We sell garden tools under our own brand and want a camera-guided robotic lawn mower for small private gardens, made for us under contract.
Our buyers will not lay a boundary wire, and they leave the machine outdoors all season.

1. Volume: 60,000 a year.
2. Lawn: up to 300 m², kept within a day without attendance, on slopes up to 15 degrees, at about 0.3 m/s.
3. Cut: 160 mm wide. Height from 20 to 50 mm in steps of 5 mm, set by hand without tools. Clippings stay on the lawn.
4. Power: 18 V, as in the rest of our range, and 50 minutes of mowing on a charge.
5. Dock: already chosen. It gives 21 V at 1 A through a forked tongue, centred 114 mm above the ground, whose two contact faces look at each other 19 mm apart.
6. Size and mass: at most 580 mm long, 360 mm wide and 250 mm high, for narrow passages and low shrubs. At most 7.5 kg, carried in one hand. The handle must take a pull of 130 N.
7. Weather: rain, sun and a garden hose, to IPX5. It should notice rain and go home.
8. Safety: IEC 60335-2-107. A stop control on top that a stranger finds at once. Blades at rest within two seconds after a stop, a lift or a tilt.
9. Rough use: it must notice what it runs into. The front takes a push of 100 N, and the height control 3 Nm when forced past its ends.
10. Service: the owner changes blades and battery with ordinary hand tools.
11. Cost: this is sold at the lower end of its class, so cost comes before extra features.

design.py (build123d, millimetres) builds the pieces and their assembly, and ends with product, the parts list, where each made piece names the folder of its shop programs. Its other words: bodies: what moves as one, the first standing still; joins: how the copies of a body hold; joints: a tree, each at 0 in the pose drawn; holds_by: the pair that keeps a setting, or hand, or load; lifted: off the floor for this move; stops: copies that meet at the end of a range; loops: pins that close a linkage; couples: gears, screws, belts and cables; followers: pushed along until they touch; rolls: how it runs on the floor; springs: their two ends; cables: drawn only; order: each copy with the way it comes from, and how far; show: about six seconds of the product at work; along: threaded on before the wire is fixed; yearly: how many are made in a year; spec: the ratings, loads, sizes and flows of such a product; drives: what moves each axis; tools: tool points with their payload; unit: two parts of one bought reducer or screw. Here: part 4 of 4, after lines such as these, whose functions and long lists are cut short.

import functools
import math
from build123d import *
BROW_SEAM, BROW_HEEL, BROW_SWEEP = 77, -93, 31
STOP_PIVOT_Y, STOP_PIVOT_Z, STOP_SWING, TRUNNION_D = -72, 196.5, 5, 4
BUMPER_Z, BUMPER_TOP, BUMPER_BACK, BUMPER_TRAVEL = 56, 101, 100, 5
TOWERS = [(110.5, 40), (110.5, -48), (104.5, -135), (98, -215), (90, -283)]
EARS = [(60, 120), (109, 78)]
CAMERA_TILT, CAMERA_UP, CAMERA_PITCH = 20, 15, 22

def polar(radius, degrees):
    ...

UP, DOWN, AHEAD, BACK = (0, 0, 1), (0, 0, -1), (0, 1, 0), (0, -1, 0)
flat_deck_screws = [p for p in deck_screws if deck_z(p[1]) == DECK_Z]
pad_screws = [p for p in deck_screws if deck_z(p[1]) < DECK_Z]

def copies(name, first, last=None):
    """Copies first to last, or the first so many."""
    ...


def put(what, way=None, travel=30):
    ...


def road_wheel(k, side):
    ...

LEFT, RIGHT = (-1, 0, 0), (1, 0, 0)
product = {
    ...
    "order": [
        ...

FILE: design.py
        {"group": "controller", "steps": [put("Board holder-1"), put("Main board-1", BACK), put(copies("Main board screw", 6), BACK)]},
        {"put": ["@controller"], "path": [[0, 0, 5], [0, -7, 0], [0, 0, 95]]}, put(copies("Holder screw", 2), UP, 70),
        put("Sealing cord-1", UP, 80),
        {"group": "vision", "steps": [
            put("Heat spreader-1"), put("Camera-1", (0, *polar(1, -CAMERA_TILT))), put(copies("Camera screw", 2), (0, *polar(1, 180 - CAMERA_TILT)), 12),
            put("Vision module-1", UP), put(copies("Module screw", 4), DOWN)]},
        {"group": "bezel", "steps": [put("Camera bezel-1"), put("Camera window-1", BACK, 40)]},
        {"group": "hood", "steps": [
            put("Hood-1"), put("Display panel-1", UP), put("Display board-1", DOWN, 50), put(copies("Display board screw", 4), DOWN, 50),
            put("@vision", DOWN, 60), put(copies("Spreader screw", 4), DOWN), put("@bezel", (0, 0.8, -0.6), 60)]},
        {"group": "stop bar", "steps": [put("Stop bar-1"), put("Stop magnet-1", UP)]},
        {"group": "cover", "steps": [
            put("Top cover-1"), put(copies("Rain pin", 2), UP), put(copies("Rain terminal", 2), DOWN), put(copies("Rain nut", 2), DOWN), put("Handle grip-1", DOWN), put(copies("Grip screw", 2), DOWN),
            put("Hood gasket-1", UP), put("@hood", UP, 60), put(copies("Hood screw", 4), DOWN, 40)]},
        {"group": "top", "steps": [
            put("Body-1"), put("Grommet-1", UP), put("Dial O-ring-1", UP), put("Chimney O-ring-1", UP), put("Hall board-2", DOWN, 140), put(copies("Hall board screw", 3, 4), DOWN, 140),
            put(copies("Stop spring", 2), UP), put("@stop bar", UP, 40), put(copies("Stop washer", 2), UP), put(copies("Stop screw", 2), UP),
            put("@cover", UP, 70), put("Right brow-1", (*polar(1, BROW_SWEEP + 2), 0), 90), put("Left brow-1", (*polar(1, 178 - BROW_SWEEP), 0), 90),
            put(copies("Deck screw", len(flat_deck_screws)) + copies("Long deck screw", len(pad_screws)), DOWN, 150),
            put("Right panel-1", RIGHT, 50), put("Left panel-1", LEFT, 50), put(copies("Panel screw", 3), LEFT), put(copies("Panel screw", 4, 6), RIGHT)]},
        put("@top", UP, 170), put(copies("Body screw", 2 * len(TOWERS + EARS)), DOWN, 130),
        put("Dial-1", UP), put("Dial screw-1", UP), put("Dial cap-1", UP, 15),
        *road_wheel(1, 1), *road_wheel(2, -1),
        {"group": "disc", "steps": [put("Cutting disc-1"), put(copies("Blade insert", 3), DOWN, 15), put(copies("Blade", 3), DOWN, 15), put(copies("Blade screw", 3), DOWN, 15)]},
        put("@disc", DOWN), put(copies("Disc screw", 3), DOWN),
    ],
    "show": [
        {"move": {"dial": -160}, "seconds": 1.2},
        {"move": {"disc": -720, "roll": 150}, "seconds": 1},
        {"move": {"disc": -2880, "roll": 550}, "seconds": 1.6, "steady": True},
        {"move": {"disc": -3240, "bumper": BUMPER_TRAVEL}, "seconds": 0.3},
        {"move": {"disc": -4320, "bumper": 0, "roll": 350, "caster.turn": 180}, "seconds": 1.2},
        {"move": {"stop bar": STOP_SWING}, "seconds": 0.3},
        {"move": {"stop bar": 0, "dial": 0}, "seconds": 0.9},
    ],
    # The mower is rated IPX5. Drive bay, battery box and hood are one sealed room, which breathes through the vent; being shut against jets, it also keeps out a 1 mm wire.
    "spec": {"grams": 6700, "volts": 18, "watts": 43, "ip": 45, "run_hours": 0.83,
             "loads": [{"joint": "dial", "newton_metres": 3}, {"on": "Handle grip-1", "newtons": 130, "way": list(UP)}, {"on": "Bumper-1", "newtons": 100, "way": list(BACK)}]},
}
